I visited a catalogue dealer who supplies small engraving, sign and model shops. They want a four-axis desktop CNC milling machine for wood, plastics, brass and aluminium. It needs a driven rotary axis for round work and a support for the work's free end. Volume is 600 a year.

**Work**
- Working area 400 x 300 mm, vertical stroke at least 160 mm. A cutter sticking out 25 mm must reach the table.
- Spindle 2.2 kW, 24,000 rpm, for runs of four hours.
- 200 N of side force at the tool; 15 kg on the table.
- Round work 80 mm across, 120 mm long and 3 kg, turned against 100 N at its rim.
- Rapid moves of 3,500 mm/min across the table and 2,500 mm/min vertically.
- Positions within 0.1 mm over the whole travel.

**Place**
- Within 1,200 mm wide, 1,000 mm deep and 900 mm high, wherever the table stands. Hand controls and accessories may stand beside it.
- No more than 110 kg, because four people carry it upstairs.
- No separate control cabinet. Work is loaded from the front and from both sides.
- Cutting is often wet; chips and liquid must stay off the bench.
- Supply is a 220 V single-phase socket, 16 A. The shops' PCs give step and direction on a 25-pin parallel port.

**Safety**
- A stop button at the operator's hand, and no restart by itself after a stop or a power cut.
- The tool must not sink into the work when power fails.
- 25 mm finger room where a moving table or head runs up to an upright of the frame (ISO 13854).

**Money and maker**
- Factory cost at most 1,500 US dollars, for a list price near 3,000.
- The maker is a general machine shop with an assembly bench. Its mills take parts up to 900 mm long, and its fitters align with dial gauges but do no scraping.

---

**What the brief loads**

The tool sees 200 N sideways. Round work needs 100 N x 40 mm = 4.0 N m. The table carries 150 N. Access, the 110 kg limit and the 900 mm mill length shape the frame.

**Decisions on the frame**

1. **One column behind a cross table.** A bridge or moving gantry is stiffer, but its posts would stand at least 400 mm apart, just where work is loaded from the sides. A column leaves three sides open. X rides on Y, and a fixed arm carries Z.

2. **Reach of 364 mm.** The table centre goes 132 mm behind the spindle, the tray is 200 mm deep behind that centre, and I keep 32 mm for fingers: 132 + 200 + 32 = 364 mm from spindle to column face.

3. **The Y motor sits inside the column's foot.** With the whole motor in front, the column would move back at least 70 mm and the 855 mm base plate would grow to 925 mm, too long for the mills. A 96 x 68 mm notch admits the motor, and foam closes the gap round it.

4. **Aluminium, not iron.** Base plate and X and Y beds weigh about 22 kg. In iron of the same sections they would add about 36 kg and break the mass limit.

5. **The column is a closed box.** The front is 10 mm, the sides 12 mm, and the 3 mm back has eight M4 screws a side.
   - Side force twists it with 200 N x 411 mm = 82 N m.
   - As a plain closed tube, that moves the tool about 0.07 mm. Without the back, free twist would be some fifty times greater.
   - Openings and joints add to the 0.07 mm, so stiffness needs a test.

6. **Column and arm are the control cabinet.** Drivers, supply and interface board go in the column, inverter and contactor in the arm. Each has a fan and a filtered air inlet.

**Decisions on the linear axes**

7. **Rolled ball screws, driven directly.** X and Y have 16 x 5 mm screws, Z 16 x 4 mm.
   - A stepper gives 0.9 N m running, so X and Y push 2π x 0.9 x 0.9 / 0.005 = 1,018 N, and Z 1,272 N.
   - Ground screws and servos would spend the cost target on force and accuracy that the brief doesn't ask for.
   - Two angular-contact bearings fix the motor end; the other end floats, so heat doesn't strain the screw.
   - The Z motor has a brake at its back, sprung shut without its 24 V. It costs more, but detent and drag hold the head only until it moves.

8. **Short guide blocks on Z.** The 282 mm bed less the 96 mm carriage gives 186 mm, or 180 mm between switches. Long blocks with the same gap would leave 146 mm, under the target.

9. **A steel Z carriage.** The head hangs below the carriage on two wings, each 36 x 10 mm, which pass beside the lower end plate.
   - Taking 200 N fore and aft at the tip of a 25 mm cutter, 212 mm below their root, the wings alone see 42,400 / 1,200 = 35 MPa.
   - Strength is easy; steel is there because it is three times as stiff as aluminium.

10. **Metal under the table.** Three slotted planks lie on three 50 x 15 mm aluminium beams, which pass through the tray floor to the X bars. Bolted to the laminate floor instead, the table would rest on plastic. Even if one beam took all 150 N over its 320 mm span, it would sag about 0.1 mm.

**Decisions on the rotary axis**

11. **A 6:1 toothed belt.** It gives 0.9 x 6 x 0.9 = 4.9 N m; 4:1 would give 3.2 N m and fail. The same size of stepper then serves all four axes, here with a longer shaft.

12. **Two rollers behind the belt.** The pulleys have 72 and 12 teeth at 90 mm centres. Left plain, the small one would have 143° of wrap, or 4.8 teeth. The rollers raise this to 192° and 6.4 teeth, and their eccentric sleeves set the tension.

13. **A tailstock with a 50 mm quill stroke.** Fully out, the quill keeps 39 mm in its bore. A thumb screw locks it.

**Decisions on power and leads**

14. **A bought water-cooled spindle.** Long runs at 2.2 kW favour water over a shaft fan that also stirs up chips. Pump, tank and hoses stand outside this assembly. Its ER11 nose limits cutter shanks to about 7 mm.

15. **A self-holding contactor.** The stop button cuts inverter and drivers, and with them the coil that holds the Z brake open; only the start button brings them back. Both are in a station on a 2 m lead.

16. **Moving leads.** X and A leads share a drag chain of 16 mm radius, as loose 1.8 mm cores: about nine diameters. The spindle cable hangs in a free loop, and so does the A cable between tray and X bed. The Z motor stands still, so its cable lies along the arm, with the brake's thin lead in the same wrap.

**How 600 a year are made**

- **Long extrusions:** X and Y beds share one profile, (0.850 + 0.726) x 600 = 946 m a year. Planks take 864 m, and the narrower Z bed 169 m. Rail seats and ends are milled after sawing.
- **Short extrusions:** headstock, tailstock and spindle clamp use only about 50 m each a year, so these dies pay back more slowly.
- **Plates:** end plates, the X and Y carriages, and the walls of column and arm are milled from flat plate. The steel Z carriage is laser cut, then milled. X and Y share an idle plate; all three linear axes share the bearing block and nut housing.
- **Sheet:** covers, lids and column back are laser cut; only the display bracket is bent.
- **Turned parts:** shaft, quill and back plate are C45. The dead centre is hardened O1 tool steel, because the work turns against it.
- **Tray:** routed phenolic floor with laser-cut acrylic walls, glued and screwed.
- **Bought:** motors, spindle, screws, rails, bearings, belt drive, chuck and electrics, except the interface board.

**Assembly without scraping**

1. Build column and arm lying down, with drivers, supply, inverter and contactor.
2. Bolt the base plate to the column from below, then stand the frame up.
3. Build the Y slide on the bench. Slide its motor into the column's foot, then dowel and screw the bed down.
4. Bolt the X bed through the Y bars to the Y carriage, set it square, and build up its drive.
5. On all three slides, before the carriage goes on, measure the gap at the ball nut and choose a 0.3 to 0.7 mm shim, so the screw isn't bent.
6. Fit tray, table, headstock and tailstock.
7. Fit the column's back and lid, then the Z slide and head. Tram the spindle with a dial gauge, facing the two column spacers to suit; their screws are inside the column, so its back comes off again for this.

Most dowelled pairs use one round hole and one slot, so their spacing can vary. For service, four screws free each slide cover, a hatch opens the arm, and the column's back comes off. Block the head first.

**Check against the brief**

- **Working area:** met in X with the rotary set and the keypad off the table, 424 x 300 mm between switches. Y has nothing to spare for a switch that trips early, so its two must move outward, into their 3 mm of overrun.
- **Stroke and short cutters:** met, 180 mm; the collet nut comes to 18 mm above the table.
- **Spindle power and speed:** met by its rating. Four-hour runs: to be tested with the water supply.
- **200 N at the tool:** met for drive force; stiffness to be tested.
- **15 kg on the table:** met for the beams, with the sag worked out above; sag with the table at the ends of X is to be tested.
- **Round work:** met for torque, 4.9 N m against 4.0, and for room: swing is 104 mm, with 135 mm from jaws to centre when the quill is back, or 155 mm with the tailstock slid 20 mm outward along the table. The 3 kg weighs 30 N, a light load for two 6004 bearings. Work of the full 80 mm needs a smaller end or a bore for the jaws, because an 80 mm chuck doesn't grip that wide. Plain 80 mm bar is thus not met: the dealer must be asked whether such ends will do; if not, the axis needs a larger chuck and more height.
- **Rapid moves:** rated 4,000 and 3,000 mm/min; to be tested loaded.
- **0.1 mm position:** to be tested. C7 screws allow about 0.07 mm over 424 mm, which leaves 0.03 mm for play and heat; if these take more, the PC must correct the screw's error. There are no encoders, so lost steps go unnoticed; the loaded runs must show that none occur.
- **Space:** met without the guard, about 1,035 x 890 x 835 mm, including the table's sweep. The guard has 1,200 - 1,035 = 165 mm of width, 1,000 - 890 = 110 mm of depth and 900 - 835 = 65 mm of height left; its fit is to be checked.
- **Mass:** the pieces add up to about 91 kg. This is under 110 kg, but leaves only 110 - 91 = 19 kg for the guard; to be weighed with it.
- **No cabinet, open sides:** met without the guard, as the electrics are in column and arm and the only upright is behind the table; access through the guard is still to be drawn.
- **Wet cutting:** the tray has 60 mm walls, a drain and sealed beams; splash is to be tested. The screw holes through beams and floor have no seals in the model yet, and need them.
- **Supply and PC:** met for the machine alone, 12.5 + 1.8 = 14.3 A of 16, with a 25-pin port. The water pump, still to be chosen, must make do with the other 1.7 A.
- **Stop and restart:** met by the circuit; tested on each machine.
- **Head at power loss:** met for a head at rest. Its 90 N puts 0.052 N m on the screw, against about 0.09 N m of detent and drag. This is magnetic detent and friction, not a lock: once the head moves down, the motor's 0.07 N m of detent averages out, and only the drag of about 0.09 - 0.07 = 0.02 N m slows it. So the Z motor has a brake of 1 N m, about 1 / 0.052 = 19 times the load, sprung shut whenever the drivers lose power, by the stop button too. A head coming down at its rated 50 mm/s runs on 50 x 0.05 = 2.5 mm in the 0.05 s before the brake shuts, and slightly more under its own weight. Charge left in the drivers, which share the brake's 24 V wires, can hold it open longer; both are to be tested. A moving head therefore doesn't meet the need yet: the brake must get a relay of its own, clear of that charge, and an approach speed must be worked out whose run-on does the work no harm.
- **Finger room:** met at the column, 30 mm over the tray's screw heads and about 29 mm where the keypad leans over the tray's rear wall. Not met at the Z carriage, which closes right up to its end plates: the cover leaves its sides open, and the wings and bars need that gap to travel in. Before release the cutter's guard, called for below, must also keep hands out of it while Z moves.
- **900 mm mill length:** met; the base plate is 855 mm long, and the laser-cut X cover 874 mm.
- **Cost:** not costed, so the 1,500 US dollars aren't shown; a priced parts list with labour and guard must settle it. Rolled screws, open-loop steppers, one motor size and shared parts serve it.

One need of any such mill is missed: a guard round the cutter, which the model doesn't have. Before release the machine must have a clear, interlocked one that stops a broken cutter and still lets work in from the front and both sides. Still to be worked out are the thickness of its panes, how they open within the room left, and how long the spindle runs on after the interlock opens.

design.py (build123d, millimetres) builds the pieces and their assembly, and ends with product, the parts list, where each made piece names the folder of its shop programs. Part 1 of 4:

FILE: design.py
"""CNC 3040 column mill: X-Y cross table, Z head with a 2.2 kW spindle, and a rotary A axis with tailstock."""
import math
from collections import defaultdict, namedtuple
from contextlib import contextmanager, nullcontext

from build123d import *


def grid(firsts, seconds):
    return [(a, b) for a in firsts for b in seconds]


def both(size, about=0):
    return (about - size, about + size)


def row(count, pitch, about=0):
    return [about + (k - (count - 1) / 2) * pitch for k in range(count)]


def ring(d, angles):
    return [(d / 2 * math.cos(math.radians(a)), d / 2 * math.sin(math.radians(a))) for a in angles]


# ---------------------------------------------------------------- Screws: ISO 262, ISO 273, ISO 4762
PITCH = {3: 0.5, 4: 0.7, 5: 0.8, 6: 1, 8: 1.25, 10: 1.5, 12: 1.5, 16: 1.5}
CLEAR = {3: 3.4, 4: 4.5, 5: 5.5, 6: 6.6, 8: 9}
HEAD = {3: 5.5, 4: 7, 5: 8.5, 6: 10, 8: 13}
KEY = {3: 2.5, 4: 3, 5: 4, 6: 5, 8: 6}
SINK_D = {3: 6.5, 4: 8, 5: 9.5, 6: 11}
SINK = {m: m + 0.5 for m in SINK_D}
LEAD_IN = 0.4
DOWEL_D, DOWEL_L = 4, 12  # ISO 2338, in reamed holes
DOWEL_PLAY, DOWEL_FLOAT = 0.03, 1.5  # across and along the slot that takes the second dowel of a pair
NIP = 0.2  # outer bearing rings stand out of their seats, so that the cap clamps them
SHEET, THICK_SHEET = 2, 3
SERRATED_T = 0.5  # serrated washers bond the anodised plates to each other
GROMMET_HOLE, GROMMET_BORE = 11, 8.5

# ---------------------------------------------------------------- Base
BASE_W, BASE_L, BASE_T = 346, 855, 10
FOOT_D, FOOT_TIP, FOOT_H = 52, 40, 26
FEET = grid(both(146), (35, 815))
BASE_TOP = FOOT_H + BASE_T

# ---------------------------------------------------------------- Stepper motor, NEMA 23
MOTOR_W, MOTOR_L, MOTOR_FLANGE, MOTOR_PILOT = 57, 80, 5, 38.1
MOTOR_SHAFT, MOTOR_SHAFT_L, FLAT = 6.35, 21, 0.5
A_MOTOR_SHAFT_L = 36  # the A motor's shaft runs on into a bearing in the belt case
BRAKE_L = 45  # the Z motor has a brake at its back
MOTOR_HOLES = grid(both(23.57), both(23.57))

# ---------------------------------------------------------------- Slides
# Each slide has its own frame: x along it toward the motor, y across, z up from the bed's underside.
PLATE_T, FLOOR_T, CARRIAGE_T = 12, 5, 10
RAIL_W, RAIL_H, RAIL_PITCH = 15, 12.5, 60  # EGR15 rail
GUIDE_W, GUIDE_H = 34, 24
Guide = namedtuple("Guide", "name length body holes")
LONG_GUIDE = Guide("Guide block", 57, 40, grid(both(13), both(13)))  # EGH15CA
SHORT_GUIDE = Guide("Short guide block", 40, 23, grid((0,), both(13)))  # EGH15SA
SEAT_SHOULDER = 2
SCREW_D, SCREW_END, SCREW_JOURNAL = 16, 10, 12  # ball screws SFU1605 and, on Z, SFU1604
NUT_D, NUT_FLANGE, NUT_FLANGE_T, NUT_FLATS = 28, 48, 10, 40  # its flanged nut
NUT_HOLES = ring(38, (0, 45, 135, 180, 225, 315))
HOUSING_L, HOUSING_W, HOUSING_UP, HOUSING_DOWN = 26, 52, 21, 19  # nut housing; it is HOUSING_UP high with its shim
SHIM_T = 0.5
HOUSING_HOLES = grid(both(7, -HOUSING_L / 2), both(20))
BLOCK_L, BLOCK_W, BLOCK_H, BLOCK_WINDOW, BLOCK_WINDOW_W = 51, 56, 38, 31, 30  # fixed bearing block
BLOCK_HOLES, BLOCK_DOWELS = grid(both(21.5), both(11)), grid(both(23), (0,))
THRUST_BEARING, IDLE_BEARING = (12, 17.1, 28, 8), (10, 15.1, 26, 8)  # bore, inner ring, outside, width: 7001 and 6000
BLOCK_BORE, RETAINER_T, SPACER_L = 23, 4, 5
COUPLING_D, COUPLING_L, COUPLING_AT, COUPLING_SCREWS = 25, 30, -7, both(9.5)
KNOB_D, KNOB_L, KNOB_GAP, KNOB_BORE_L, KNOB_SCREW = 38, 16, 2, 13, 6
STOP_RODS, STOP_STUD = grid(both(62), (60,)), 6  # hexagon rods on the end plates of X and Y
OVERRUN = 3  # from a limit switch to its stop
SCREW_NUT = (SCREW_JOURNAL, 22, 5.4)  # thread, outside, width of the self-locking bearing nut
BAR_W = 14
STRIP_SIZE, STRIP_X = (12, 200, 1.5), 142  # slide strips on the X and Y carriages carry the covers
SENSOR_L, SENSOR_W, SENSOR_H, SENSOR_EYE = 27, 10, 7, 13.5  # limit switch, its eye from its screw

# nut: where the nut's flange seats, from the carriage's middle; flange: 1 if it looks toward the motor
Section = namedtuple("Section", "half screw rail cover sheet gap bevel wall bar bar_h carriage blocks guide nut flange nut_l lead cover_screw end_screws")
WIDE = Section(half=150, screw=34, rail=100, cover=131, sheet=THICK_SHEET, gap=2, bevel=18, wall=48, bar=160, bar_h=10, carriage=300, blocks=LONG_GUIDE, guide=115.5,
               nut=20, flange=1, nut_l=50, lead=5, cover_screw=100, end_screws={4: grid((-143, -62, 62, 143), (5,)), 5: grid(both(128), (41,))})
NARROW = Section(half=72, screw=28, rail=48, cover=62, sheet=SHEET, gap=2, bevel=17, wall=43, bar=73, bar_h=7, carriage=96, blocks=SHORT_GUIDE, guide=28,
                 nut=-37, flange=-1, nut_l=36, lead=4, cover_screw=36, end_screws={4: grid(both(66), (6, 20))})
Slide = namedtuple("Slide", "name section length rail_l rail_at rail_holes rods carriage_at bolts dowels")
X_SLIDE = Slide("X", WIDE, length=850, rail_l=800, rail_at=0, rail_holes=13, rods=(60, 60), carriage_at=-82,
                bolts=grid(both(WIDE.bar), (-77, -40, 40, 77)), dowels=())  # set square to Y, so it has no dowels
# The rear rods stop the tray 32 before the column, which leaves room for fingers (ISO 13854)
Y_SLIDE = Slide("Y", WIDE, length=726, rail_l=700, rail_at=11, rail_holes=12, rods=(80, 40), carriage_at=-13,
                bolts=grid(row(4, 220), both(77)), dowels=grid(both(220), (72,)))
# The head is parked near the top, its carriage above the head plate, behind the cover; at the bottom the collet nut is 15 over the table
Z_SLIDE = Slide("Z", NARROW, length=282, rail_l=280, rail_at=0, rail_holes=5, rods=(0, 0), carriage_at=88,
                bolts=grid((-120, -30, 60), both(32)), dowels=grid(both(90), (20,)))


def carriage_z(section):
    return section.screw + HOUSING_UP


def seat_z(section):
    return carriage_z(section) - GUIDE_H


def cover_z(section):
    return carriage_z(section) + CARRIAGE_T + section.gap


def deck_z(section):
    return carriage_z(section) + CARRIAGE_T + section.bar_h


def rail_screws(slide):
    return row(slide.rail_holes, RAIL_PITCH, slide.rail_at)


def guide_screws(section):
    return [(x + a, y + b) for x, y in grid(both(section.guide), both(section.rail)) for a, b in section.blocks.holes]


def housing_screws(section):
    return [(section.nut + section.flange * a, b) for a, b in HOUSING_HOLES]


def about_screw(section, places):
    return [(a, section.screw + b) for a, b in places]


def end_dowels(section):
    """Under the rails, between the bed and each end plate."""
    return grid(both(section.rail), (seat_z(section) - 4.5,))


def cover_screws(slide):
    return grid(both((slide.length + PLATE_T) / 2), both(slide.section.cover_screw))


def travel(slide):
    """From stop to stop: the carriage meets a stop rod, or on Z the end plate itself."""
    room = (slide.length - slide.section.carriage) / 2
    return (slide.rods[0] - room - slide.carriage_at, room - slide.rods[1] - slide.carriage_at)


def sensor_screws(slide):
    """The two switches point outward; the leading edge of the ball nut's steel flange reaches an eye OVERRUN before the stop."""
    flange = slide.carriage_at + slide.section.nut + slide.section.flange * NUT_FLANGE_T / 2
    return [(flange + stop + way * (NUT_FLANGE_T / 2 - OVERRUN - SENSOR_EYE), 0) for stop, way in zip(travel(slide), (-1, 1))]


Y_CENTRE = PLATE_T + Y_SLIDE.length / 2
TABLE_Y = 342
X_BED_Z = BASE_TOP + deck_z(WIDE)
Y_BAR_AT = TABLE_Y - Y_CENTRE - Y_SLIDE.carriage_at
Y_BAR_L, Y_BAR_HOLES = 2 * WIDE.half, sorted({b for _, b in X_SLIDE.bolts})
X_BAR_L, X_BAR_SCREWS = 470, both(220)
HEAD_L, Z_BAR_END, Z_WING_HOLES = 120, -52, (16, 52)  # along the head plate
Z_CARRIAGE_HALF, Z_WING_END, Z_WING_GAP = NARROW.half, 8, 3
Z_NECK, Z_NECK_STEP = 41, 3  # under the cover the Z idle plate narrows to a neck, and the carriage's wings pass beside it
CABLE_HOLE, Y_SENSOR_HOLE = (-119, 24), (-42, 20)
CLIP_HOLES, GUARD_HOLES = grid(both(45), (8,)), grid(both(45), (60,))
A_CLIPS = grid((-250, 120), (143,))  # on the rear lip of the X bed
JUNCTION_AT, JUNCTION_SIZE = (X_SLIDE.length / 2 - 58, -42), (24, 14, 8)  # the X switches plug into it
Z_SENSOR_SLOT, Z_SENSOR_HOLE = (-150, 62), 12  # the switches of Z lie on the nose plate, in a slot of the bed
CHAIN_X, CHAIN_W, CHAIN_H, CHAIN_R, CHAIN_PITCH = 149, 22, 13, 16, 20
CHAIN_LOOP, CHAIN_FIXED, CHAIN_MOVING, CHAIN_SCREW_X = 215, 705, 365, 144
LIP_H = 10

# ---------------------------------------------------------------- Tray and table
TRAY_L, TRAY_W, TRAY_T, WALL_H, WALL_T = 605, 400, 10, 60, 6
TRAY_Z = X_BED_Z + deck_z(WIDE)
LONG_WALL_HOLES, SHORT_WALL_HOLES, CORNER_SCREW_Z = row(3, 252), row(3, 150), 52
DRAIN_AT, GLAND_AT = (-168, 8), (-276, 178)
TABLE_L, PLANK_W, PLANK_T, SLOT_PITCH = 480, 120, 15, 40
SLOT_W, SLOT_CAVITY, SLOT_FLOOR, SLOT_LIP = 8.2, 14.5, 3.5, 5  # slot 8 for DIN 508 M6 T-nuts, which stay 1 under the face
UNDER_SLOTS, UNDER_CAVITY, UNDER_LIP = both(SLOT_PITCH / 2), (16, 7.5), 4.5
T_NUT_W, T_NUT_FOOT, T_NUT_NECK = 13, 6, (7.7, 4)
PLANKS = row(3, PLANK_W)
# Three beams cross the X bars and carry the planks, metal on metal; they pass through the tray's floor, sealed in
BEAMS, BEAM_L, BEAM_W, BEAM_R, BEAM_GAP = row(3, 120), 344, 50, 6, 0.1
BEAM_UNDER, BEAM_TOP = 3, TRAY_T + 2  # from the floor's underside
PLANK_SCREWS = [at + y for at in PLANKS for y in UNDER_SLOTS]
TABLE_BOLTS = grid(BEAMS, both(WIDE.bar))
TABLE_H = BEAM_TOP + PLANK_T - TRAY_T
TABLE_TOP = TRAY_Z + TRAY_T + TABLE_H

# ---------------------------------------------------------------- Column and arm, from the foot of the column's face
COLUMN_Y, COLUMN_W, COLUMN_D, COLUMN_H, FRONT_T = 760, 144, 95, 592, 10
COLUMN_BACK = COLUMN_D - THICK_SHEET
WALL_X = (COLUMN_W - PLATE_T) / 2
COLUMN_BOLTS, COLUMN_DOWEL = grid(both(WALL_X), (22, 52, 81)), 37
TIES, TIE_D = grid(both(54), (52,)), 12  # two screws and spacers brace the column against the Y motor plate
TIE_L = COLUMN_Y - Y_SLIDE.length - 2 * PLATE_T
FRONT_SCREWS, BACK_SCREWS, LID_SCREWS = row(4, 166, 313), row(8, 76, 296), (25, 78)
MOTOR_NOTCH_W, MOTOR_NOTCH_H, MOTOR_NOTCH_R = 96, 68, 7
SEAL_T, SEAL_AT, SEAL_X, SEAL_HOLES = 5, 2, 39, (10, 21, 32, 43)  # foam closes the notch round the Y motor and the cables
DRIVERS, DRIVER_SCREWS = row(4, 47, 188), both(48)
SUPPLY_X, SUPPLY_Z, SUPPLY_SCREWS = 26, 439, both(65)
TOP_GLAND, TOP_GROMMET, WIRE_WAY, WIRE_WAY_D = (24, 580), (48, 581), (-34, 480), 38
SOCKETS = {"X": (26, 96), "Y": (26, 125), "Z": (26, 154), "A": (62, 177), "B": (62, 204)}
SOCKET_D, SOCKET_FLAT, PANEL_T, SOCKET_RECESS = 16, 7.3, 3, 28  # GX16; the recess takes a 19 mm box spanner
# X has 4 pins for its motor, 3 for its switches and 1 for their screen; the touch plate's plug fits no motor socket
SOCKET_KINDS = {"X socket": ("X", 8), "Socket": ("YZA", 4), "Probe socket": ("B", 2)}
SWITCH_AT, SWITCH_SIZE = (62, 143), (19.2, 13)
INLET_AT, INLET_SIZE, INLET_SCREWS = (61, 97), (24.5, 32.5), both(21)  # IEC 60320 C20
FUSE_AT, FUSE_SCREWS = (20, 84), both(24)
PORT_AT, PORT_SIZE, PORT_SCREWS = (75, 293), (11, 41), both(23.5)  # DB25
EARTH_AT, SHIELD_AT = (28, 315), (79, 328)
BACK_EARTH_AT, EARTH_WASHER = (40, 270), (4.3, 8, 0.8)
FAN_Z, FAN_W, FAN_T, FAN_HOLES = 520, 60, 25, grid(both(25), both(25))
FILTER_W, FILTER_T, FILTER_SEAT, AIR_HOLE = 62, 7, 3, 54
BACK_VENT, ARM_VENTS = (0, 68), ((-165, 470), (-75, 520))  # the arm's fan stands behind the first
BOARD_W, BOARD_H, BOARD_T, BOARD_Z, BOARD_HOLES = 100, 140, 1.6, 370, grid(both(45), (-65, 0, 65))
STANDOFF_L, STANDOFF_D = 8, 4.2
BOARD_PLUGS = {"port": (34, -32), "X": (-30, -60), "Y": (-15, -60), "Z": (0, -60), "A": (15, -60), "supply": (-32, 62), "fan": (-21, 62), "arm fan": (-10, 62), "run": (8, 62),
               "display": (28, 56), "keypad": (28, 42), "limit X": (-39, -42), "limit Y": (-39, -28), "limit Z": (-39, -14), "probe": (-39, 12), "stop": (-39, 28), "coil": (-39, 46)}
RIBBON_AT, RIBBON_HOLE, RIBBON_CLAMP_X = (48, 458), 19, 66
ARM_Z, ARM_H, ARM_REACH, ARM_LAP, SHELF_T = 412, 160, 220, 14, 8
SHELVES = (ARM_Z, ARM_Z + ARM_H - 4 - SHELF_T)
SHELF_SCREWS = (-55, -18, 18, 55)
HATCH_X, HATCH_Y, HATCH_LAP = (-34, 52), (-205, -28), (13, 5)  # inverter and contactor go in, and are wired, through the arm's top
HATCH_SCREWS = grid((HATCH_X[0] - 7, HATCH_X[1] + 7), row(4, 55, sum(HATCH_Y) / 2))
ARM_SCREWS_Z, ARM_SCREW_Y = both(57, ARM_Z + ARM_H / 2), 25
NOSE_DOWEL_Z = ARM_Z + ARM_H / 2
WALL_DOWELS = grid((ARM_SCREW_Y,), both(40, NOSE_DOWEL_Z))
NOSE_FRONT = -ARM_REACH - PLATE_T
Z_CENTRE = 520
NOSE_SIDE_HOLES = (382, 582)
PANEL_AT, PANEL_SIZE = (-180, 507), (48, 76)
# Stop and start buttons are in a box on a 2 m lead, which stands on the bench at the operator's hand
STATION_AT, STATION_SIZE, STATION_WALL, STATION_BUTTONS, BUTTON_D = (300, -150), (110, 68, 52), 3, both(24), 22  # IEC 60947-5-1 holes
STATION_GLAND = (76, 60)
INVERTER_AT, INVERTER_SCREWS = (10, -139), grid(both(25), both(52))
CONTACTOR_AT, CONTACTOR_SCREWS = (22, -51), [(-15, -15), (15, 15)]
ARM_CLIP_AT = (HATCH_X[1] + 7, -180)
DISPLAY_AT, DISPLAY_SIZE, DISPLAY_SCREWS = (143, 67, 524), (94, 24, 76), grid(both(22), both(20))
BRACKET_LEG, BRACKET_REACH, BRACKET_H, BRACKET_T, BRACKET_SCREWS = 31, 90, 60, 3, grid((46,), both(20, DISPLAY_AT[2]))
ARM_OUTSIDE = COLUMN_W / 2 + PLATE_T

# ---------------------------------------------------------------- Head
HEAD_T = 10
SPINDLE_D, SPINDLE_L, SPINDLE_CAP, SPINDLE_DROP = 80, 191, 32, 45
CLAMP_H, CLAMP_R, CLAMP_BACK, CLAMP_FLANGE, CLAMP_FLANGE_T, CLAMP_NECK = 86, 50, 56, 66, 8, 46
CLAMP_EAR_X, CLAMP_EAR = 53, (-16, 40)
SLIT_Y, SLIT_W, PINCH_SEAT = 3, 2, -12
PINCH_SCREWS, CLAMP_SCREWS = grid((46,), both(27, CLAMP_H / 2)), grid(both(59), both(34, CLAMP_H / 2))
CLAMP_STEP = 34  # the head plate has a second, higher set of holes for the clamp
SPINDLE_Y = COLUMN_Y + NOSE_FRONT - deck_z(NARROW) - HEAD_T - CLAMP_BACK
CLAMP_Z = BASE_TOP + Z_CENTRE - HEAD_L / 2

# ---------------------------------------------------------------- Headstock, from the A axis at its front face
CENTRE_H, HEADSTOCK_X = 52, -197
STOCK_L, STOCK_HALF, STOCK_R, STOCK_FOOT, STOCK_FOOT_T = 87, 34, 40, 50, 10
STOCK_BOLTS, STOCK_HOLE = grid(both(22, -STOCK_L / 2), both(SLOT_PITCH)), (-80, 14)
A_BEARING = (20, 27, 42, 12)  # 6004
A_CAP_D, A_CAP_T, A_CAP_BORE, A_CAP_HOLES = 66, 5, 36.5, ring(54, (45, 135, 225, 315))
A_PLATE_T, A_PLATE_HOLES = 10, grid(both(26), both(22))
CASE_Y, CASE_Z, CASE_T, CASE_WALL, CASE_R = (-39, 125), (-49, 39), 30, 3, 6
CASE_SCREWS = grid((CASE_Y[0] + CASE_R, CASE_Y[1] - CASE_R), (CASE_Z[0] + CASE_R, CASE_Z[1] - CASE_R))
CASE_FRONT_SCREWS = grid((-CASE_T / 2,), (CASE_Z[0] + 19, CASE_Z[1] - 19))
BELT_CENTRES, BELT_PITCH, BELT_W, BELT_AT, TEETH = 90, 3, 15, -108, (72, 12)  # HTD 324-3M
# Two rollers on eccentric sleeves tension the belt and wrap it 192 degrees, 6.4 teeth, round the small pulley
IDLERS, IDLER_D, IDLER_L, IDLER_SLEEVE, IDLER_THROW = grid((61.5,), both(11.5)), 16, 21, 9, 1
OUTBOARD_BEARING, OUTBOARD_PRESS, OUTBOARD_AT, CASE_STEP_Y = (MOTOR_SHAFT, 9, 15.875, 5), 0.015, 21, 78  # R4, and its depth in the belt case
COLLAR_D, COLLAR_L, PULLEY_SEAT, PULLEY_W = 26, 6, 16, 18
A_NUT, A_WASHER = (A_BEARING[0], 32, 7.7), (8.4, 23, 4)  # self-locking bearing nut; DIN 6340 washer that holds the back plate
BACK_PLATE_T, REGISTER_D, REGISTER_L = 18, 55, 3  # register of a K11-80 chuck
CHUCK_D, CHUCK_L, CHUCK_HOLES, JAWS = 80, 50, ring(66, (0, 120, 240)), (60, 180, 300)
ShaftKey = namedtuple("ShaftKey", "width length floor top")  # the floor of the shaft's keyway and the top of the hub's, from the axis
NOSE_KEY, PULLEY_KEY = ShaftKey(6, 12, 6.5, 12.8), ShaftKey(5, 14, 5, 10.3)  # DIN 6885

# ---------------------------------------------------------------- Tailstock, from the A axis at its front face
TAILSTOCK_X, TAIL_L, TAIL_HALF, TAIL_TOP, TAIL_BEVEL, TAIL_FOOT, TAIL_FOOT_T = 55, 80, 24, 22, 8, 46, 10
TAIL_BOLTS = grid(both(20, TAIL_L / 2), both(SLOT_PITCH))
QUILL_D, QUILL_ENDS, QUILL_BORE, QUILL_PLAY = 24, (-21, 74), 11, 0.03
QUILL_TRAVEL = (-15, 35)  # it draws back into the hollow cap, so that 39 stays in the bore at the end of its stroke
DOG_X, DOG_D, DOG_DEEP, LOCK_X = 20, 3.5, 2.5, 20
CENTRE_D, CENTRE_SHANK, CENTRE_SHANK_L, CENTRE_OUT = 22, 12, 20, 21
FEED_D, FEED_NUT_D, FEED_NUT_L, FEED_ENDS, FEED_COLLAR = 10, 16, 16, (21, 115), (90, 92.9)  # M10 left-hand: clockwise feeds (ISO 447)
TAIL_CAP_D, TAIL_CAP_T, TAIL_CAP_WALL, TAIL_CAP_HOLES = 44, 17, 4, ring(34, (45, 135, 225, 315))
TAIL_CAP_PILOT, TAIL_CAP_PILOT_D = 1.5, 28
WHEEL_D, WHEEL_RIM, WHEEL_RIM_AT, WHEEL_HUB, WHEEL_L, WHEEL_SCREW = 71, 11, 12, 24, 18, 4
CENTRE_PRESS, NUT_PRESS = 0.03, 0.04  # each against a shoulder: the centre ground, in a reamed seat; the nut knurled

# ---------------------------------------------------------------- Jog keypad
KEYPAD_W, KEYPAD_L, KEYPAD_T, KEYPAD_R, KEYPAD_BACK_R = 70, 120, 20, 6, 4
KEYPAD_YAW, KEYPAD_LEAN = 64, 46

# ================================================================ Features
NORMAL = {"+X": (1, 0, 0), "-X": (-1, 0, 0), "+Y": (0, 1, 0), "-Y": (0, -1, 0), "+Z": (0, 0, 1), "-Z": (0, 0, -1)}
Feature = namedtuple("Feature", "kind face level places size depth")
CHART = []  # the holes, pockets and outlines of the piece being built, for its machining
CUT = Mode.SUBTRACT
DOWN = (Align.CENTER, Align.CENTER, Align.MAX)


def point(face, level, a=0, b=0):
    """A point on a face; a and b lie on the two other axes, in the order x, y, z."""
    return Vector({"X": (level, a, b), "Y": (a, level, b), "Z": (a, b, level)}[face[-1]])


def on(face, level, places=((0, 0),), sunk=0):
    """Places on a face, or sunk below it, each with its z pointing out of the face."""
    out = Vector(NORMAL[face])
    return [Plane(point(face, level, a, b) - out * sunk, (0, 1, 0) if face[1] == "X" else (1, 0, 0), out).location for a, b in places]


def across(axis, level=0):
    return {"X": Plane.YZ.offset(level), "Y": Plane.XZ.offset(-level), "Z": Plane.XY.offset(level)}[axis]


def rectangle(a, b, r=0):
    with BuildSketch() as s:
        with Locations((sum(a) / 2, sum(b) / 2)):
            RectangleRounded(a[1] - a[0], b[1] - b[0], r) if r else Rectangle(a[1] - a[0], b[1] - b[0])
    return s.sketch


def window(at, size, r, more=0):
    return rectangle(both(size[0] / 2 + more, at[0]), both(size[1] / 2 + more, at[1]), r)


def slots(places, length, width, angle=0):
    with BuildSketch() as s:
        with Locations(*places):
            SlotCenterToCenter(length, width, angle)
    return s.sketch


def mirrored(half):
    """The corners of an outline that is symmetric about its upright axis."""
    return [*half, *((-a, b) for a, b in reversed(half) if a)]


def slab(axis, lo, hi, sketch, mode=Mode.ADD):
    extrude(across(axis, lo) * sketch, amount=hi - lo, dir=NORMAL["+" + axis], mode=mode)


def plate(axis, lo, hi, sketch):
    """The piece's first feature: its outline, or its extruded section."""
    CHART.append(Feature("outline", "+" + axis, hi, sketch, None, hi - lo))
    slab(axis, lo, hi, sketch)


def pocket(face, level, sketch, depth):
    CHART.append(Feature("pocket", face, level, sketch, None, depth))
    extrude(across(face[1], level) * sketch, amount=depth, dir=-Vector(NORMAL[face]), mode=CUT)


def block(x, y, z, mode=Mode.ADD):
    with Locations((x[0], y[0], z[0])):
        Box(x[1] - x[0], y[1] - y[0], z[1] - z[0], align=Align.MIN, mode=mode)


def rod(axis, d, lo, hi, places=((0, 0),), mode=Mode.ADD):
    with Locations(*on("+" + axis, hi, places)):
        Cylinder(d / 2, hi - lo, align=DOWN, mode=mode)


def turned(axis, profile):
    """A solid of revolution from its half section, as (radius, place along the axis)."""
    CHART.append(Feature("profile", "+" + axis, 0, profile, None, None))
    with BuildSketch() as s:
        Polygon(*profile, align=None)
    along = Vector(NORMAL["+" + axis])
    radial = Vector(0, 1, 0) if axis == "X" else Vector(1, 0, 0)
    revolve(Plane((0, 0, 0), radial, radial.cross(along)) * s.sketch, Axis((0, 0, 0), along))


def hole(kind, face, level, places, d, depth):
    CHART.append(Feature(kind, face, level, list(places), d, depth))
    with Locations(*on(face, level, places)):
        Cylinder(d / 2, depth, align=DOWN, mode=CUT)


def drilled(face, level, places, d, depth):
    hole("drill", face, level, places, d, depth)


def sunk(face, level, places, d, depth):
    """A flat-bottomed recess."""
    hole("sink", face, level, places, d, depth)


def counterbored(face, level, places, m, depth):
    drilled(face, level, places, CLEAR[m], depth)
    sunk(face, level, places, SINK_D[m], SINK[m])


def tapped(face, level, places, m, depth, through=False):
    """A blind thread has three pitches of core hole under it."""
    hole("tap through" if through else "tap", face, level, places, m, depth)
    if not through:
        with Locations(*on(face, level, places)):
            Cylinder((m - PITCH[m]) / 2, depth + 3 * PITCH[m], align=DOWN, mode=CUT)


def reamed(face, level, places, d, depth, through=False):
    hole("ream through" if through else "ream", face, level, places, d, depth)
    if not through:
        with Locations(*on(face, level, places)):
            Cylinder(d / 2 - 0.1, depth + 0.5, align=DOWN, mode=CUT)


def dowel_slot(face, level, at, depth, angle=0):
    """Close across its flanks, and free along them."""
    sketch = slots([at], DOWEL_FLOAT, DOWEL_D + DOWEL_PLAY, angle)
    CHART.append(Feature("slot", face, level, sketch, None, depth))
    extrude(across(face[1], level) * sketch, amount=depth, dir=-Vector(NORMAL[face]), mode=CUT)


def dowel_seats(face, level, pair, depth, through=False):
    """A reamed hole locates the piece and a slot that points at it clocks it, so the dowels' distance may scatter"""
    slot, seat = pair
    reamed(face, level, [seat], DOWEL_D, depth, through)
    dowel_slot(face, level, slot, depth, math.degrees(math.atan2(seat[1] - slot[1], seat[0] - slot[0])))


def bored(face, level, places, d, depth):
    """An H7 seat with its lead-in."""
    hole("bore", face, level, places, d, depth)
    with Locations(*on(face, level, places)):
        Cone(d / 2, d / 2 + LEAD_IN, LEAD_IN, align=DOWN, mode=CUT)


# ================================================================ Made pieces: base and slides
def make_base_plate():
    with BuildPart() as p:
        plate("Z", 0, BASE_T, rectangle(both(BASE_W / 2), (0, BASE_L), 2))
        tapped("+Z", BASE_T, FEET, 8, BASE_T, through=True)
        tapped("+Z", BASE_T, [(b, Y_CENTRE + a) for a, b in Y_SLIDE.bolts], 6, BASE_T, through=True)
        drilled("+Z", BASE_T, [(x, COLUMN_Y + y) for x, y in COLUMN_BOLTS], CLEAR[6], BASE_T)
        reamed("+Z", BASE_T, [(-b, Y_CENTRE + a) for a, b in Y_SLIDE.dowels], DOWEL_D, DOWEL_L - FLOOR_T)
        reamed("+Z", BASE_T, grid(both(WALL_X), (COLUMN_Y + COLUMN_DOWEL,)), DOWEL_D, DOWEL_L / 2)
    return p.part


def bed_section(section):
    """The extrusion: a floor, two hollow ribs for the rails, and side walls with screw bosses."""
    rib, half, rail, wall = seat_z(section) + SEAT_SHOULDER, section.half, section.rail, section.wall
    with BuildSketch() as s:
        if section is WIDE:
            Polygon(*mirrored([(half, 0), (half, LIP_H), (136, LIP_H), (136, wall), (122, wall), (122, 35), (132, 31), (132, FLOOR_T),
                               (rail + 12, FLOOR_T), (rail + 12, rib), (rail - 12, rib), (rail - 12, FLOOR_T), (68, FLOOR_T), (67, 10), (57, 10), (56, FLOOR_T)]), align=None)
            with Locations(*grid(both(rail), (13.5,))):
                RectangleRounded(14, 17, 2, mode=CUT)
        else:
            Polygon(*mirrored([(half, 0), (half, 11), (half - 1, 12), (half - 1, 15), (half, 16), (half, wall), (half - 5, wall), (half - 5, rib),
                               (rail - 10, rib), (rail - 10, FLOOR_T)]), align=None)
            with Locations(*grid(both(rail + 4), (10.5,))):
                RectangleRounded(18, 11, 2, mode=CUT)
    return s.sketch


def rail_seats(section):
    """Across the bed: the master rail lies against its shoulder, the other has room to be set parallel."""
    edge = section.rail + RAIL_W / 2
    return [(section.rail - 14, edge), (-edge - 0.5, -section.rail + 14)]


def make_bed(slide):
    section, end = slide.section, slide.length / 2
    with BuildPart() as p:
        plate("X", -end, end, bed_section(section))
        for seat in rail_seats(section):
            block((-end, end), seat, (seat_z(section), seat_z(section) + SEAT_SHOULDER), CUT)
        tapped("+Z", seat_z(section), grid(rail_screws(slide), both(section.rail)), 4, 9, through=True)
        drilled("+Z", FLOOR_T, slide.bolts, CLEAR[6], FLOOR_T)
        if slide.dowels:
            dowel_seats("+Z", FLOOR_T, slide.dowels, FLOOR_T, through=True)
        if section is WIDE:
            tapped("+Z", FLOOR_T, sensor_screws(slide), 3, FLOOR_T, through=True)
        else:
            pocket("+Z", FLOOR_T, rectangle(Z_SENSOR_SLOT, both(8), 5.5), FLOOR_T)
        if slide is X_SLIDE:
            tapped("+Z", FLOOR_T, [JUNCTION_AT], 3, FLOOR_T, through=True)
            tapped("+Z", LIP_H, A_CLIPS, 4, LIP_H, through=True)
        if slide is Y_SLIDE:
            tapped("+Z", LIP_H, [(CHAIN_FIXED - Y_CENTRE, -CHAIN_SCREW_X)], 3, LIP_H, through=True)
        for face, level in (("+X", end), ("-X", -end)):
            for m, places in section.end_screws.items():
                tapped(face, level, places, m, 15)
            reamed(face, level, end_dowels(section), DOWEL_D, DOWEL_L / 2)
    return p.part


def make_x_bed():
    return make_bed(X_SLIDE)


def make_y_bed():
    return make_bed(Y_SLIDE)


def make_z_bed():
    return make_bed(Z_SLIDE)


def end_plate(section, face, narrowed=False):
    """An end plate with its inner face at x = 0, its bed screws, dowels and cover screws; if narrowed, the carriage's wings pass beside it."""
    outside, top = PLATE_T * NORMAL[face][0], cover_z(section)
    with BuildSketch() as s:
        if narrowed:
            waist = section.wall + Z_NECK_STEP
            Polygon(*mirrored([(section.half, 0), (section.half, section.wall), (section.half - 2 * Z_NECK_STEP, waist), (Z_NECK, waist), (Z_NECK, top)]), align=None)
            fillet([v for v in s.vertices() if abs(v.Y - waist) < 0.01], 5.5)
        else:
            Polygon(*mirrored([(section.half, 0), (section.half, top - section.bevel), (section.cover, top)]), align=None)
    plate("X", *sorted((0, outside)), s.sketch)
    for m, places in section.end_screws.items():
        counterbored(face, outside, places, m, PLATE_T)
    inside = "-X" if face == "+X" else "+X"
    dowel_seats(inside, 0, end_dowels(section), DOWEL_L / 2 + 0.5)
    if section is WIDE:
        tapped(inside, 0, STOP_RODS, 5, STOP_STUD + 1.5)
    tapped("+Z", top, grid((outside / 2,), both(section.cover_screw)), 4, 8)


def motor_seat(section):
    """NEMA 23 pilot and screws; the bearing block's screws and dowels lie under the motor's flange"""
    bored("+X", PLATE_T, [(0, section.screw)], MOTOR_PILOT + 0.05, 2)
    drilled("+X", PLATE_T, [(0, section.screw)], COUPLING_D + 2, PLATE_T)
    tapped("+X", PLATE_T, about_screw(section, MOTOR_HOLES), 4, PLATE_T, through=True)
    counterbored("+X", PLATE_T, about_screw(section, BLOCK_HOLES), 4, PLATE_T)
    dowel_seats("+X", PLATE_T, about_screw(section, BLOCK_DOWELS), PLATE_T, through=True)


def idle_seat(section):
    """The floating bearing has 1 of room behind it"""
    bored("+X", 0, [(0, section.screw)], IDLE_BEARING[2], IDLE_BEARING[3] + 1)
    drilled("+X", 0, [(0, section.screw)], SCREW_END + 2, PLATE_T)


def make_x_motor_plate():
    with BuildPart() as p:
        end_plate(WIDE, "+X")
        motor_seat(WIDE)
        drilled("+X", PLATE_T, [CABLE_HOLE], GROMMET_HOLE, PLATE_T)
        tapped("+X", PLATE_T, CLIP_HOLES + GUARD_HOLES, 4, PLATE_T, through=True)
    return p.part


def make_y_motor_plate():
    with BuildPart() as p:
        end_plate(WIDE, "+X")
        motor_seat(WIDE)
        drilled("+X", PLATE_T, [CABLE_HOLE, Y_SENSOR_HOLE], GROMMET_HOLE, PLATE_T)
        tapped("+X", PLATE_T, TIES, 6, PLATE_T, through=True)
    return p.part


def make_z_motor_plate():
    with BuildPart() as p:
        end_plate(NARROW, "+X")
        motor_seat(NARROW)
    return p.part


def make_idle_plate():
    with BuildPart() as p:
        end_plate(WIDE, "-X")
        idle_seat(WIDE)
        drilled("-X", -PLATE_T, [CABLE_HOLE], GROMMET_HOLE, PLATE_T)
    return p.part


def make_z_idle_plate():
    with BuildPart() as p:
        end_plate(NARROW, "-X", narrowed=True)
        idle_seat(NARROW)
        sunk("+X", 0, about_screw(NARROW, NUT_HOLES), SINK_D[5], SINK[5])  # room for the heads of the ball nut's screws
    return p.part


def make_cover(slide):
    with BuildPart() as p:
        sheet = slide.section.sheet
        plate("Z", 0, sheet, rectangle(both(slide.length / 2 + PLATE_T), both(slide.section.cover), 1))
        drilled("+Z", sheet, cover_screws(slide), CLEAR[4], sheet)
    return p.part


def make_x_cover():
    return make_cover(X_SLIDE)


def make_y_cover():
    return make_cover(Y_SLIDE)


def make_z_cover():
    return make_cover(Z_SLIDE)


def carriage_plate(section, outline=None):
    """The plate on the four guide blocks and the nut housing"""
    plate("Z", 0, CARRIAGE_T, outline or rectangle(both(section.carriage / 2), both(section.bar + BAR_W / 2), 2))
    counterbored("+Z", CARRIAGE_T, guide_screws(section), 4, CARRIAGE_T)
    counterbored("+Z", CARRIAGE_T, housing_screws(section), 5, CARRIAGE_T)
    if section is WIDE:
        for x in both(82):
            pocket("+Z", CARRIAGE_T, window((x, 0), (84, 120), 10), CARRIAGE_T)


def make_x_carriage():
    with BuildPart() as p:
        carriage_plate(WIDE)
        tapped("+Z", CARRIAGE_T, TABLE_BOLTS, 6, CARRIAGE_T, through=True)
    return p.part


def make_y_carriage():
    with BuildPart() as p:
        carriage_plate(WIDE)
        tapped("+Z", CARRIAGE_T, grid([Y_BAR_AT + x for x in Y_BAR_HOLES], both(WIDE.bar)), 6, CARRIAGE_T, through=True)
        counterbored("+Z", CARRIAGE_T, [(CHAIN_MOVING - Y_CENTRE - Y_SLIDE.carriage_at, -CHAIN_SCREW_X)], 3, CARRIAGE_T)
    return p.part


def make_z_carriage():
    """Of steel, as the head hangs below it: two broad wings reach down to the head plate's upper end, and their shoulders run out at 45 degrees."""
    end, wing, inner = NARROW.carriage / 2, NARROW.bar + BAR_W / 2, Z_NECK + Z_WING_GAP
    tip, shoulder = Z_WING_END - Z_SLIDE.carriage_at, HEAD_L / 2 - Z_SLIDE.carriage_at
    with BuildPart() as p:
        with BuildSketch(mode=Mode.PRIVATE) as s:
            Polygon(*[(x, y) for y, x in mirrored([(inner, -end), (inner, tip), (wing, tip), (wing, shoulder),
                                                   (Z_CARRIAGE_HALF, shoulder + wing - Z_CARRIAGE_HALF), (Z_CARRIAGE_HALF, end)])], align=None)
            fillet(s.vertices(), 2)
        carriage_plate(NARROW, s.sketch)
        tapped("+Z", CARRIAGE_T, grid([x - Z_SLIDE.carriage_at for x in Z_WING_HOLES], both(NARROW.bar)), 5, CARRIAGE_T, through=True)
    return p.part


def side_bar(length, height):
    plate("X", -length / 2, length / 2, rectangle(both(BAR_W / 2), (0, height)))


def make_x_bar():
    with BuildPart() as p:
        side_bar(X_BAR_L, WIDE.bar_h)
        drilled("-Z", 0, grid(BEAMS, (0,)), CLEAR[6], WIDE.bar_h)
        counterbored("-Z", 0, grid(X_BAR_SCREWS, (0,)), 5, WIDE.bar_h)
    return p.part


def make_y_bar():
    with BuildPart() as p:
        side_bar(Y_BAR_L, WIDE.bar_h)
        drilled("+Z", WIDE.bar_h, grid(Y_BAR_HOLES, (0,)), CLEAR[6], WIDE.bar_h)
    return p.part


def make_z_bar():
    with BuildPart() as p:
        side_bar(HEAD_L, NARROW.bar_h)
        drilled("+Z", NARROW.bar_h, grid(Z_WING_HOLES, (0,)), CLEAR[5], NARROW.bar_h)
        tapped("+Z", NARROW.bar_h, [(Z_BAR_END, 0)], 5, NARROW.bar_h, through=True)
    return p.part


def make_bearing_block():
    """Holds the screw's bearing pair; the coupling turns in its window"""
    back = NIP - BLOCK_L
    with BuildPart() as p:
        plate("X", back, 0, rectangle(both(BLOCK_W / 2), both(BLOCK_H / 2), 2))
        pocket("+Z", BLOCK_H / 2, rectangle((-BLOCK_WINDOW, 10), both(BLOCK_WINDOW_W / 2), 6.5), BLOCK_H)
        bored("-X", back, [(0, 0)], THRUST_BEARING[2], 2 * THRUST_BEARING[3] - NIP)
        drilled("-X", back, [(0, 0)], BLOCK_BORE, BLOCK_L - BLOCK_WINDOW + 1)
        tapped("-X", back, BLOCK_HOLES, 4, 10)
        tapped("+X", 0, BLOCK_HOLES, 4, 11)
        reamed("+X", 0, BLOCK_DOWELS, DOWEL_D, DOWEL_L / 2)
    return p.part


def make_bearing_retainer():
    with BuildPart() as p:
        plate("X", -RETAINER_T, 0, rectangle(both(BLOCK_W / 2), both(BLOCK_H / 2), 2))
        drilled("+X", 0, [(0, 0)], BLOCK_BORE, RETAINER_T)
        drilled("+X", 0, BLOCK_HOLES, CLEAR[4], RETAINER_T)
    return p.part


def sleeve(inside, outside, length, edge=0.3):
    a, b = inside / 2, outside / 2
    return [(a + edge, 0), (b - edge, 0), (b, edge), (b, length - edge), (b - edge, length), (a + edge, length), (a, length - edge), (a, edge)]


def make_bearing_spacer():
    with BuildPart() as p:
        turned("Z", sleeve(SCREW_JOURNAL + 0.1, 17, SPACER_L))
    return p.part


def make_nut_housing():
    with BuildPart() as p:
        with BuildSketch(mode=Mode.PRIVATE) as s:
            Polygon(*mirrored([(HOUSING_W / 2 - 4, -HOUSING_DOWN), (HOUSING_W / 2, 4 - HOUSING_DOWN), (HOUSING_W / 2, HOUSING_UP - SHIM_T)]), align=None)
        plate("X", -HOUSING_L, 0, s.sketch)
        bored("+X", 0, [(0, 0)], NUT_D + 0.05, HOUSING_L)
        tapped("+X", 0, NUT_HOLES, 5, 12)
        tapped("+Z", HOUSING_UP - SHIM_T, HOUSING_HOLES, 5, 10)
    return p.part


def make_nut_shim():
    """The gap is measured at both ends of the travel, and the shim chosen from 0.3 to 0.7, so that nothing bends the screw"""
    with BuildPart() as p:
        plate("Z", 0, SHIM_T, rectangle((-HOUSING_L, 0), both(HOUSING_W / 2), 1))
        drilled("+Z", SHIM_T, HOUSING_HOLES, CLEAR[5], SHIM_T)
    return p.part


def make_knob():
    r, bore = KNOB_D / 2, SCREW_END / 2
    with BuildPart() as p:
        turned("Z", [(bore + LEAD_IN, 0), (r - 2, 0), (r - 1.5, 0.5), (r - 1.5, 10), (r - 0.5, 10), (r, 10.5), (r, KNOB_L - 1), (r - 1, KNOB_L), (0, KNOB_L),
                     (0, KNOB_BORE_L), (bore, KNOB_BORE_L), (bore, LEAD_IN)])
        tapped("+Y", r - 1.5, [(0, KNOB_SCREW)], 4, r - bore - 1, through=True)
    return p.part


# ================================================================ Made pieces: tray and table
LONG_WALL_Y, SHORT_WALL_X = (TRAY_W - WALL_T) / 2, (TRAY_L - WALL_T) / 2
WALL_SCREWS = grid(LONG_WALL_HOLES, both(LONG_WALL_Y)) + grid(both(SHORT_WALL_X), SHORT_WALL_HOLES)
BAR_SCREWS = grid(X_BAR_SCREWS, both(WIDE.bar))


def make_tray_floor():
    with BuildPart() as p:
        plate("Z", 0, TRAY_T, rectangle(both(TRAY_L / 2), both(TRAY_W / 2)))
        drilled("+Z", TRAY_T, WALL_SCREWS, CLEAR[3], TRAY_T)
        tapped("+Z", TRAY_T, BAR_SCREWS, 5, TRAY_T, through=True)
        for x in BEAMS:
            pocket("+Z", TRAY_T, window((x, 0), (BEAM_W, BEAM_L), BEAM_R + BEAM_GAP, BEAM_GAP), TRAY_T)
        tapped("+Z", TRAY_T, [GLAND_AT], 12, TRAY_T, through=True)  # M12 x 1.5 gland for the A cable
    return p.part


def make_long_wall():
    with BuildPart() as p:
        plate("Y", -WALL_T / 2, WALL_T / 2, rectangle(both(TRAY_L / 2), (0, WALL_H)))
        tapped("-Z", 0, grid(LONG_WALL_HOLES, (0,)), 3, 12)
        drilled("+Y", WALL_T / 2, grid(both(SHORT_WALL_X), (CORNER_SCREW_Z,)), CLEAR[3], WALL_T)
    return p.part


def short_wall():
    end = TRAY_W / 2 - WALL_T
    plate("X", -WALL_T / 2, WALL_T / 2, rectangle((-end, end), (0, WALL_H)))
    tapped("-Z", 0, grid((0,), SHORT_WALL_HOLES), 3, 12)
    tapped("+Y", end, [(0, CORNER_SCREW_Z)], 3, 12)
    tapped("-Y", -end, [(0, CORNER_SCREW_Z)], 3, 12)


def make_short_wall():
    with BuildPart() as p:
        short_wall()
    return p.part


def make_drain_wall():
    with BuildPart() as p:
        short_wall()
        tapped("+X", WALL_T / 2, [DRAIN_AT], 8, WALL_T, through=True)
    return p.part


def make_table_beam():
    """From the tray floor's underside; its ends are stepped to lie on the X bars"""
    step = WIDE.bar - BAR_W / 2 - 1
    with BuildPart() as p:
        plate("Z", -BEAM_UNDER, BEAM_TOP, window((0, 0), (BEAM_W, BEAM_L), BEAM_R))
        for ends in ((step, BEAM_L / 2 + 2), (-BEAM_L / 2 - 2, -step)):
            pocket("-Z", -BEAM_UNDER, rectangle(both(BEAM_W / 2 + 8), ends), BEAM_UNDER)
        counterbored("-Z", -BEAM_UNDER, grid((0,), PLANK_SCREWS), 6, BEAM_UNDER + BEAM_TOP)
        counterbored("+Z", BEAM_TOP, grid((0,), both(WIDE.bar)), 6, BEAM_UNDER + BEAM_TOP)
    return p.part


def plank():
    """The extrusion: three T-slots above, and two below by which it is bolted to the beams."""
    foot = (Align.CENTER, Align.MIN)
    with BuildSketch() as cavity:
        Rectangle(*UNDER_CAVITY, align=foot)
        fillet(cavity.vertices().group_by(Axis.Y)[-1], 4.5)
        fillet(cavity.vertices().group_by(Axis.Y)[0], 1.4)
    with BuildSketch() as s:
        Rectangle(PLANK_W, PLANK_T, align=foot)
        with Locations(*grid(row(3, SLOT_PITCH), (SLOT_FLOOR,))):
            Rectangle(SLOT_CAVITY, PLANK_T - SLOT_FLOOR - SLOT_LIP, align=foot, mode=CUT)
            Rectangle(SLOT_W, PLANK_T, align=foot, mode=CUT)
        with Locations(*grid(UNDER_SLOTS, (UNDER_LIP,))):
            add(cavity.sketch, mode=CUT)
            Rectangle(SLOT_W, PLANK_T, align=(Align.CENTER, Align.MAX), mode=CUT)
        with Locations(*grid(both(PLANK_W / 2), (PLANK_T / 2,))):
            RectangleRounded(18, 9, 1.5, mode=CUT)
    plate("X", -TABLE_L / 2, TABLE_L / 2, s.sketch)


def make_middle_plank():
    with BuildPart() as p:
        plank()
    return p.part


def make_table_plank():
    with BuildPart() as p:
        plank()
        sunk("+Z", PLANK_T, grid(BEAMS, (WIDE.bar - PLANK_W,)), SINK_D[6], PLANK_T)  # the table's bolts go in through the outer slot
    return p.part


# ================================================================ Made pieces: column, arm and head
SHELF_HOLES = grid(SHELF_SCREWS, [z + SHELF_T / 2 for z in SHELVES])
SUPPLY_HOLES = [(SUPPLY_X, SUPPLY_Z + z) for z in SUPPLY_SCREWS]
PLUG_SCREWS = [(INLET_AT[0], INLET_AT[1] + z) for z in INLET_SCREWS] + [(PORT_AT[0], PORT_AT[1] + z) for z in PORT_SCREWS]
ARM_SCREWS, NOSE_DOWEL = grid((NOSE_FRONT + PLATE_T / 2, ARM_SCREW_Y), ARM_SCREWS_Z), (NOSE_FRONT + PLATE_T / 2, NOSE_DOWEL_Z)
GEAR_SCREWS = [(at[0] + a, at[1] + b) for at, places in ((INVERTER_AT, INVERTER_SCREWS), (CONTACTOR_AT, CONTACTOR_SCREWS)) for a, b in places]
FUSE_HOLES = [(FUSE_AT[0] + x, FUSE_AT[1]) for x in FUSE_SCREWS]
BOARD_POSTS = [(x, BOARD_Z + z) for x, z in BOARD_HOLES]


def vent_screws(*vents):
    return [(a + u, b + v) for a, b in vents for u, v in FAN_HOLES]


def make_column_front():
    with BuildPart() as p:
        with BuildSketch(mode=Mode.PRIVATE) as s:
            Rectangle(COLUMN_W, COLUMN_H, align=(Align.CENTER, Align.MIN))
            RectangleRounded(MOTOR_NOTCH_W, 2 * MOTOR_NOTCH_H, MOTOR_NOTCH_R, mode=CUT)
        plate("Y", 0, FRONT_T, s.sketch)
        counterbored("-Y", 0, grid(both(WALL_X), FRONT_SCREWS), 5, FRONT_T)
        counterbored("-Y", 0, SUPPLY_HOLES, 4, FRONT_T)
        tapped("-Y", 0, grid(DRIVER_SCREWS, DRIVERS), 4, FRONT_T, through=True)
        drilled("-Y", 0, [TOP_GROMMET], GROMMET_HOLE, FRONT_T)
        tapped("-Y", 0, [TOP_GLAND], 16, FRONT_T, through=True)  # M16 x 1.5 gland
        drilled("-Y", 0, TIES, CLEAR[6], FRONT_T)
        tapped("+Y", FRONT_T, FUSE_HOLES, 3, 6)
        drilled("-Y", 0, [WIRE_WAY], WIRE_WAY_D, FRONT_T)
        counterbored("+Y", FRONT_T, SHELF_HOLES, 4, FRONT_T)
    return p.part

def motor_section():
    half = MOTOR_W / 2
    with BuildSketch() as s:
        Rectangle(MOTOR_W, MOTOR_W)
        with Locations(*grid(both(half), both(half))):
            RectangleRounded(20, 20, 5, mode=CUT)
        chamfer([v for v in s.vertices() if max(abs(v.X), abs(v.Y)) > half - 0.1], 2)
    return s.sketch


def make_foot_seal():
    """Keeps chips and spray out of the column's foot; the fitter slits it from each cable hole to the edge"""
    with BuildPart() as p:
        with BuildSketch(mode=Mode.PRIVATE) as s:
            Rectangle(MOTOR_NOTCH_W, MOTOR_NOTCH_H, align=(Align.CENTER, Align.MIN))
            fillet(s.vertices().group_by(Axis.Y)[-1], MOTOR_NOTCH_R)
        plate("Y", 0, SEAL_T, s.sketch)
        pocket("+Y", SEAL_T, Pos(0, WIDE.screw) * motor_section(), SEAL_T)
        drilled("+Y", SEAL_T, grid((SEAL_X,), SEAL_HOLES), 5.5, SEAL_T)
    return p.part


def make_column_spacer():
    """Faced to the gap when the spindle is trammed"""
    with BuildPart() as p:
        turned("Z", sleeve(CLEAR[6], TIE_D, TIE_L))
    return p.part


def column_wall(outside):
    """A side wall, about its own middle plane."""
    plate("X", -PLATE_T / 2, PLATE_T / 2, rectangle((FRONT_T, COLUMN_BACK), (0, COLUMN_H)))
    tapped("-X", -PLATE_T / 2, grid((ARM_SCREW_Y,), ARM_SCREWS_Z), 6, PLATE_T, through=True)
    reamed(outside, NORMAL[outside][0] * PLATE_T / 2, WALL_DOWELS, DOWEL_D, DOWEL_L / 2)
    tapped("-Z", 0, sorted({(0, y) for _, y in COLUMN_BOLTS}), 6, 13)
    reamed("-Z", 0, [(0, COLUMN_DOWEL)], DOWEL_D, DOWEL_L / 2 + 0.5)
    tapped("-Y", FRONT_T, grid((0,), FRONT_SCREWS), 5, 10)
    tapped("+Y", COLUMN_BACK, grid((0,), BACK_SCREWS), 4, 8)
    tapped("+Z", COLUMN_H, grid((0,), LID_SCREWS), 4, 8)


def make_column_left():
    with BuildPart() as p:
        column_wall("-X")
        tapped("-X", -PLATE_T / 2, [STATION_GLAND], 12, PLATE_T, through=True)  # M12 x 1.5 gland
    return p.part


def make_column_right():
    inside, recess = -PLATE_T / 2, PLATE_T - PANEL_T
    with BuildPart() as p:
        column_wall("+X")
        for first, last in ("XZ", "AB"):
            (y, lo), (_, hi) = SOCKETS[first], SOCKETS[last]
            pocket("-X", inside, slots([(y, (lo + hi) / 2)], hi - lo, SOCKET_RECESS, 90), recess)
        with BuildSketch(mode=Mode.PRIVATE) as keyed:
            with Locations(*SOCKETS.values()):
                Circle(SOCKET_D / 2 + 0.05)
            with Locations(*[(y, z + SOCKET_FLAT + 0.05) for y, z in SOCKETS.values()]):
                Rectangle(SOCKET_D, 2, align=(Align.CENTER, Align.MIN), mode=CUT)
        pocket("-X", inside + recess, keyed.sketch, PANEL_T)
        for at, size, more in ((SWITCH_AT, SWITCH_SIZE, 3), (INLET_AT, INLET_SIZE, 0.5), (PORT_AT, PORT_SIZE, 0.5)):
            pocket("-X", inside, window(at, size, 3.5 if more > 1 else 2.5, more), recess)
            pocket("-X", inside + recess, window(at, size, 2), PANEL_T)
        tapped("-X", inside, PLUG_SCREWS + [SHIELD_AT], 3, PLATE_T, through=True)
        drilled("-X", inside, [EARTH_AT], CLEAR[4], PLATE_T)
    return p.part


def make_column_back():
    """It closes the column's section against twist; with the filtered air inlet low down and the fan's grille at the top"""
    t = THICK_SHEET
    with BuildPart() as p:
        plate("Y", 0, t, rectangle(both(COLUMN_W / 2), (0, COLUMN_H), 1))
        drilled("+Y", t, grid(both(WALL_X), BACK_SCREWS) + vent_screws((0, FAN_Z), BACK_VENT) + [BACK_EARTH_AT], CLEAR[4], t)
        reamed("+Y", t, BOARD_POSTS, STANDOFF_D, t, through=True)
        drilled("+Y", t, [BACK_VENT], AIR_HOLE, t)
        drilled("+Y", t, [RIBBON_AT], RIBBON_HOLE, t)
        for z, length in zip(row(7, 8, FAN_Z), (20, 36, 46, 50, 46, 36, 20)):
            pocket("+Y", t, slots([(0, z)], length, 5), t)
    return p.part


def make_column_lid():
    with BuildPart() as p:
        plate("Z", 0, SHEET, rectangle(both(COLUMN_W / 2), (0, COLUMN_D), 1))
        drilled("+Z", SHEET, grid(both(WALL_X), LID_SCREWS), CLEAR[4], SHEET)
    return p.part


def arm_side(face):
    """A side plate with its inner face at x = 0. The shelves set the nose plate's reach, so its dowel has a level slot and gives only the height"""
    outside, inside = PLATE_T * NORMAL[face][0], "-X" if face == "+X" else "+X"
    plate("X", *sorted((0, outside)), rectangle((-ARM_REACH - ARM_LAP, COLUMN_D), (ARM_Z, ARM_Z + ARM_H), 1))
    counterbored(face, outside, ARM_SCREWS, 6, PLATE_T)
    dowel_seats(inside, 0, WALL_DOWELS, DOWEL_L / 2 + 0.5)
    dowel_slot(inside, 0, NOSE_DOWEL, DOWEL_L / 2 + 0.5)


def make_arm_right():
    with BuildPart() as p:
        arm_side("+X")
        pocket("+X", PLATE_T, window(PANEL_AT, PANEL_SIZE, 3.5), PLATE_T)
        tapped("+X", PLATE_T, BRACKET_SCREWS, 4, PLATE_T, through=True)
    return p.part


def make_arm_left():
    """With the inverter's air inlet and outlet, each behind a filter"""
    with BuildPart() as p:
        arm_side("-X")
        drilled("+X", 0, ARM_VENTS, AIR_HOLE, PLATE_T)
        tapped("+X", 0, vent_screws(*ARM_VENTS), 4, PLATE_T, through=True)
    return p.part


def shelf():
    plate("Z", 0, SHELF_T, rectangle(both(COLUMN_W / 2), (-ARM_REACH, 0)))
    for face, level, depth in (("+Y", 0, 12), ("-Y", -ARM_REACH, 10)):
        tapped(face, level, grid(SHELF_SCREWS, (SHELF_T / 2,)), 4, depth)


def make_arm_top():
    with BuildPart() as p:
        shelf()
        pocket("+Z", SHELF_T, rectangle(HATCH_X, HATCH_Y, 6), SHELF_T)
        tapped("+Z", SHELF_T, [*HATCH_SCREWS, ARM_CLIP_AT], 4, SHELF_T, through=True)
    return p.part


def make_arm_lid():
    (x0, x1), (y0, y1), (side, end) = HATCH_X, HATCH_Y, HATCH_LAP
    with BuildPart() as p:
        plate("Z", 0, THICK_SHEET, rectangle((x0 - side, x1 + side), (y0 - end, y1 + end), 2))
        drilled("+Z", THICK_SHEET, [*HATCH_SCREWS, ARM_CLIP_AT], CLEAR[4], THICK_SHEET)
    return p.part


def make_arm_bottom():
    with BuildPart() as p:
        shelf()
        drilled("+Z", SHELF_T, GEAR_SCREWS, CLEAR[4], SHELF_T)
    return p.part


def make_nose_plate():
    with BuildPart() as p:
        plate("Y", 0, PLATE_T, rectangle(both(COLUMN_W / 2), both(Z_SLIDE.length / 2 + PLATE_T, Z_CENTRE)))
        counterbored("-Y", 0, SHELF_HOLES, 4, PLATE_T)
        tapped("-Y", 0, [(b, Z_CENTRE + a) for a, b in Z_SLIDE.bolts], 6, PLATE_T, through=True)
        reamed("-Y", 0, [(-b, Z_CENTRE + a) for a, b in Z_SLIDE.dowels], DOWEL_D, DOWEL_L - FLOOR_T)
        tapped("-Y", 0, [(0, Z_CENTRE + a) for a, _ in sensor_screws(Z_SLIDE)], 3, 6)
        drilled("-Y", 0, [(0, Z_CENTRE + Z_SENSOR_HOLE)], GROMMET_HOLE, PLATE_T)
        for face, level in (("+X", COLUMN_W / 2), ("-X", -COLUMN_W / 2)):
            tapped(face, level, grid((PLATE_T / 2,), ARM_SCREWS_Z), 6, 13)
            reamed(face, level, [(PLATE_T / 2, NOSE_DOWEL_Z)], DOWEL_D, DOWEL_L / 2)
        tapped("+X", COLUMN_W / 2, grid((PLATE_T / 2,), NOSE_SIDE_HOLES), 4, 9)
    return p.part
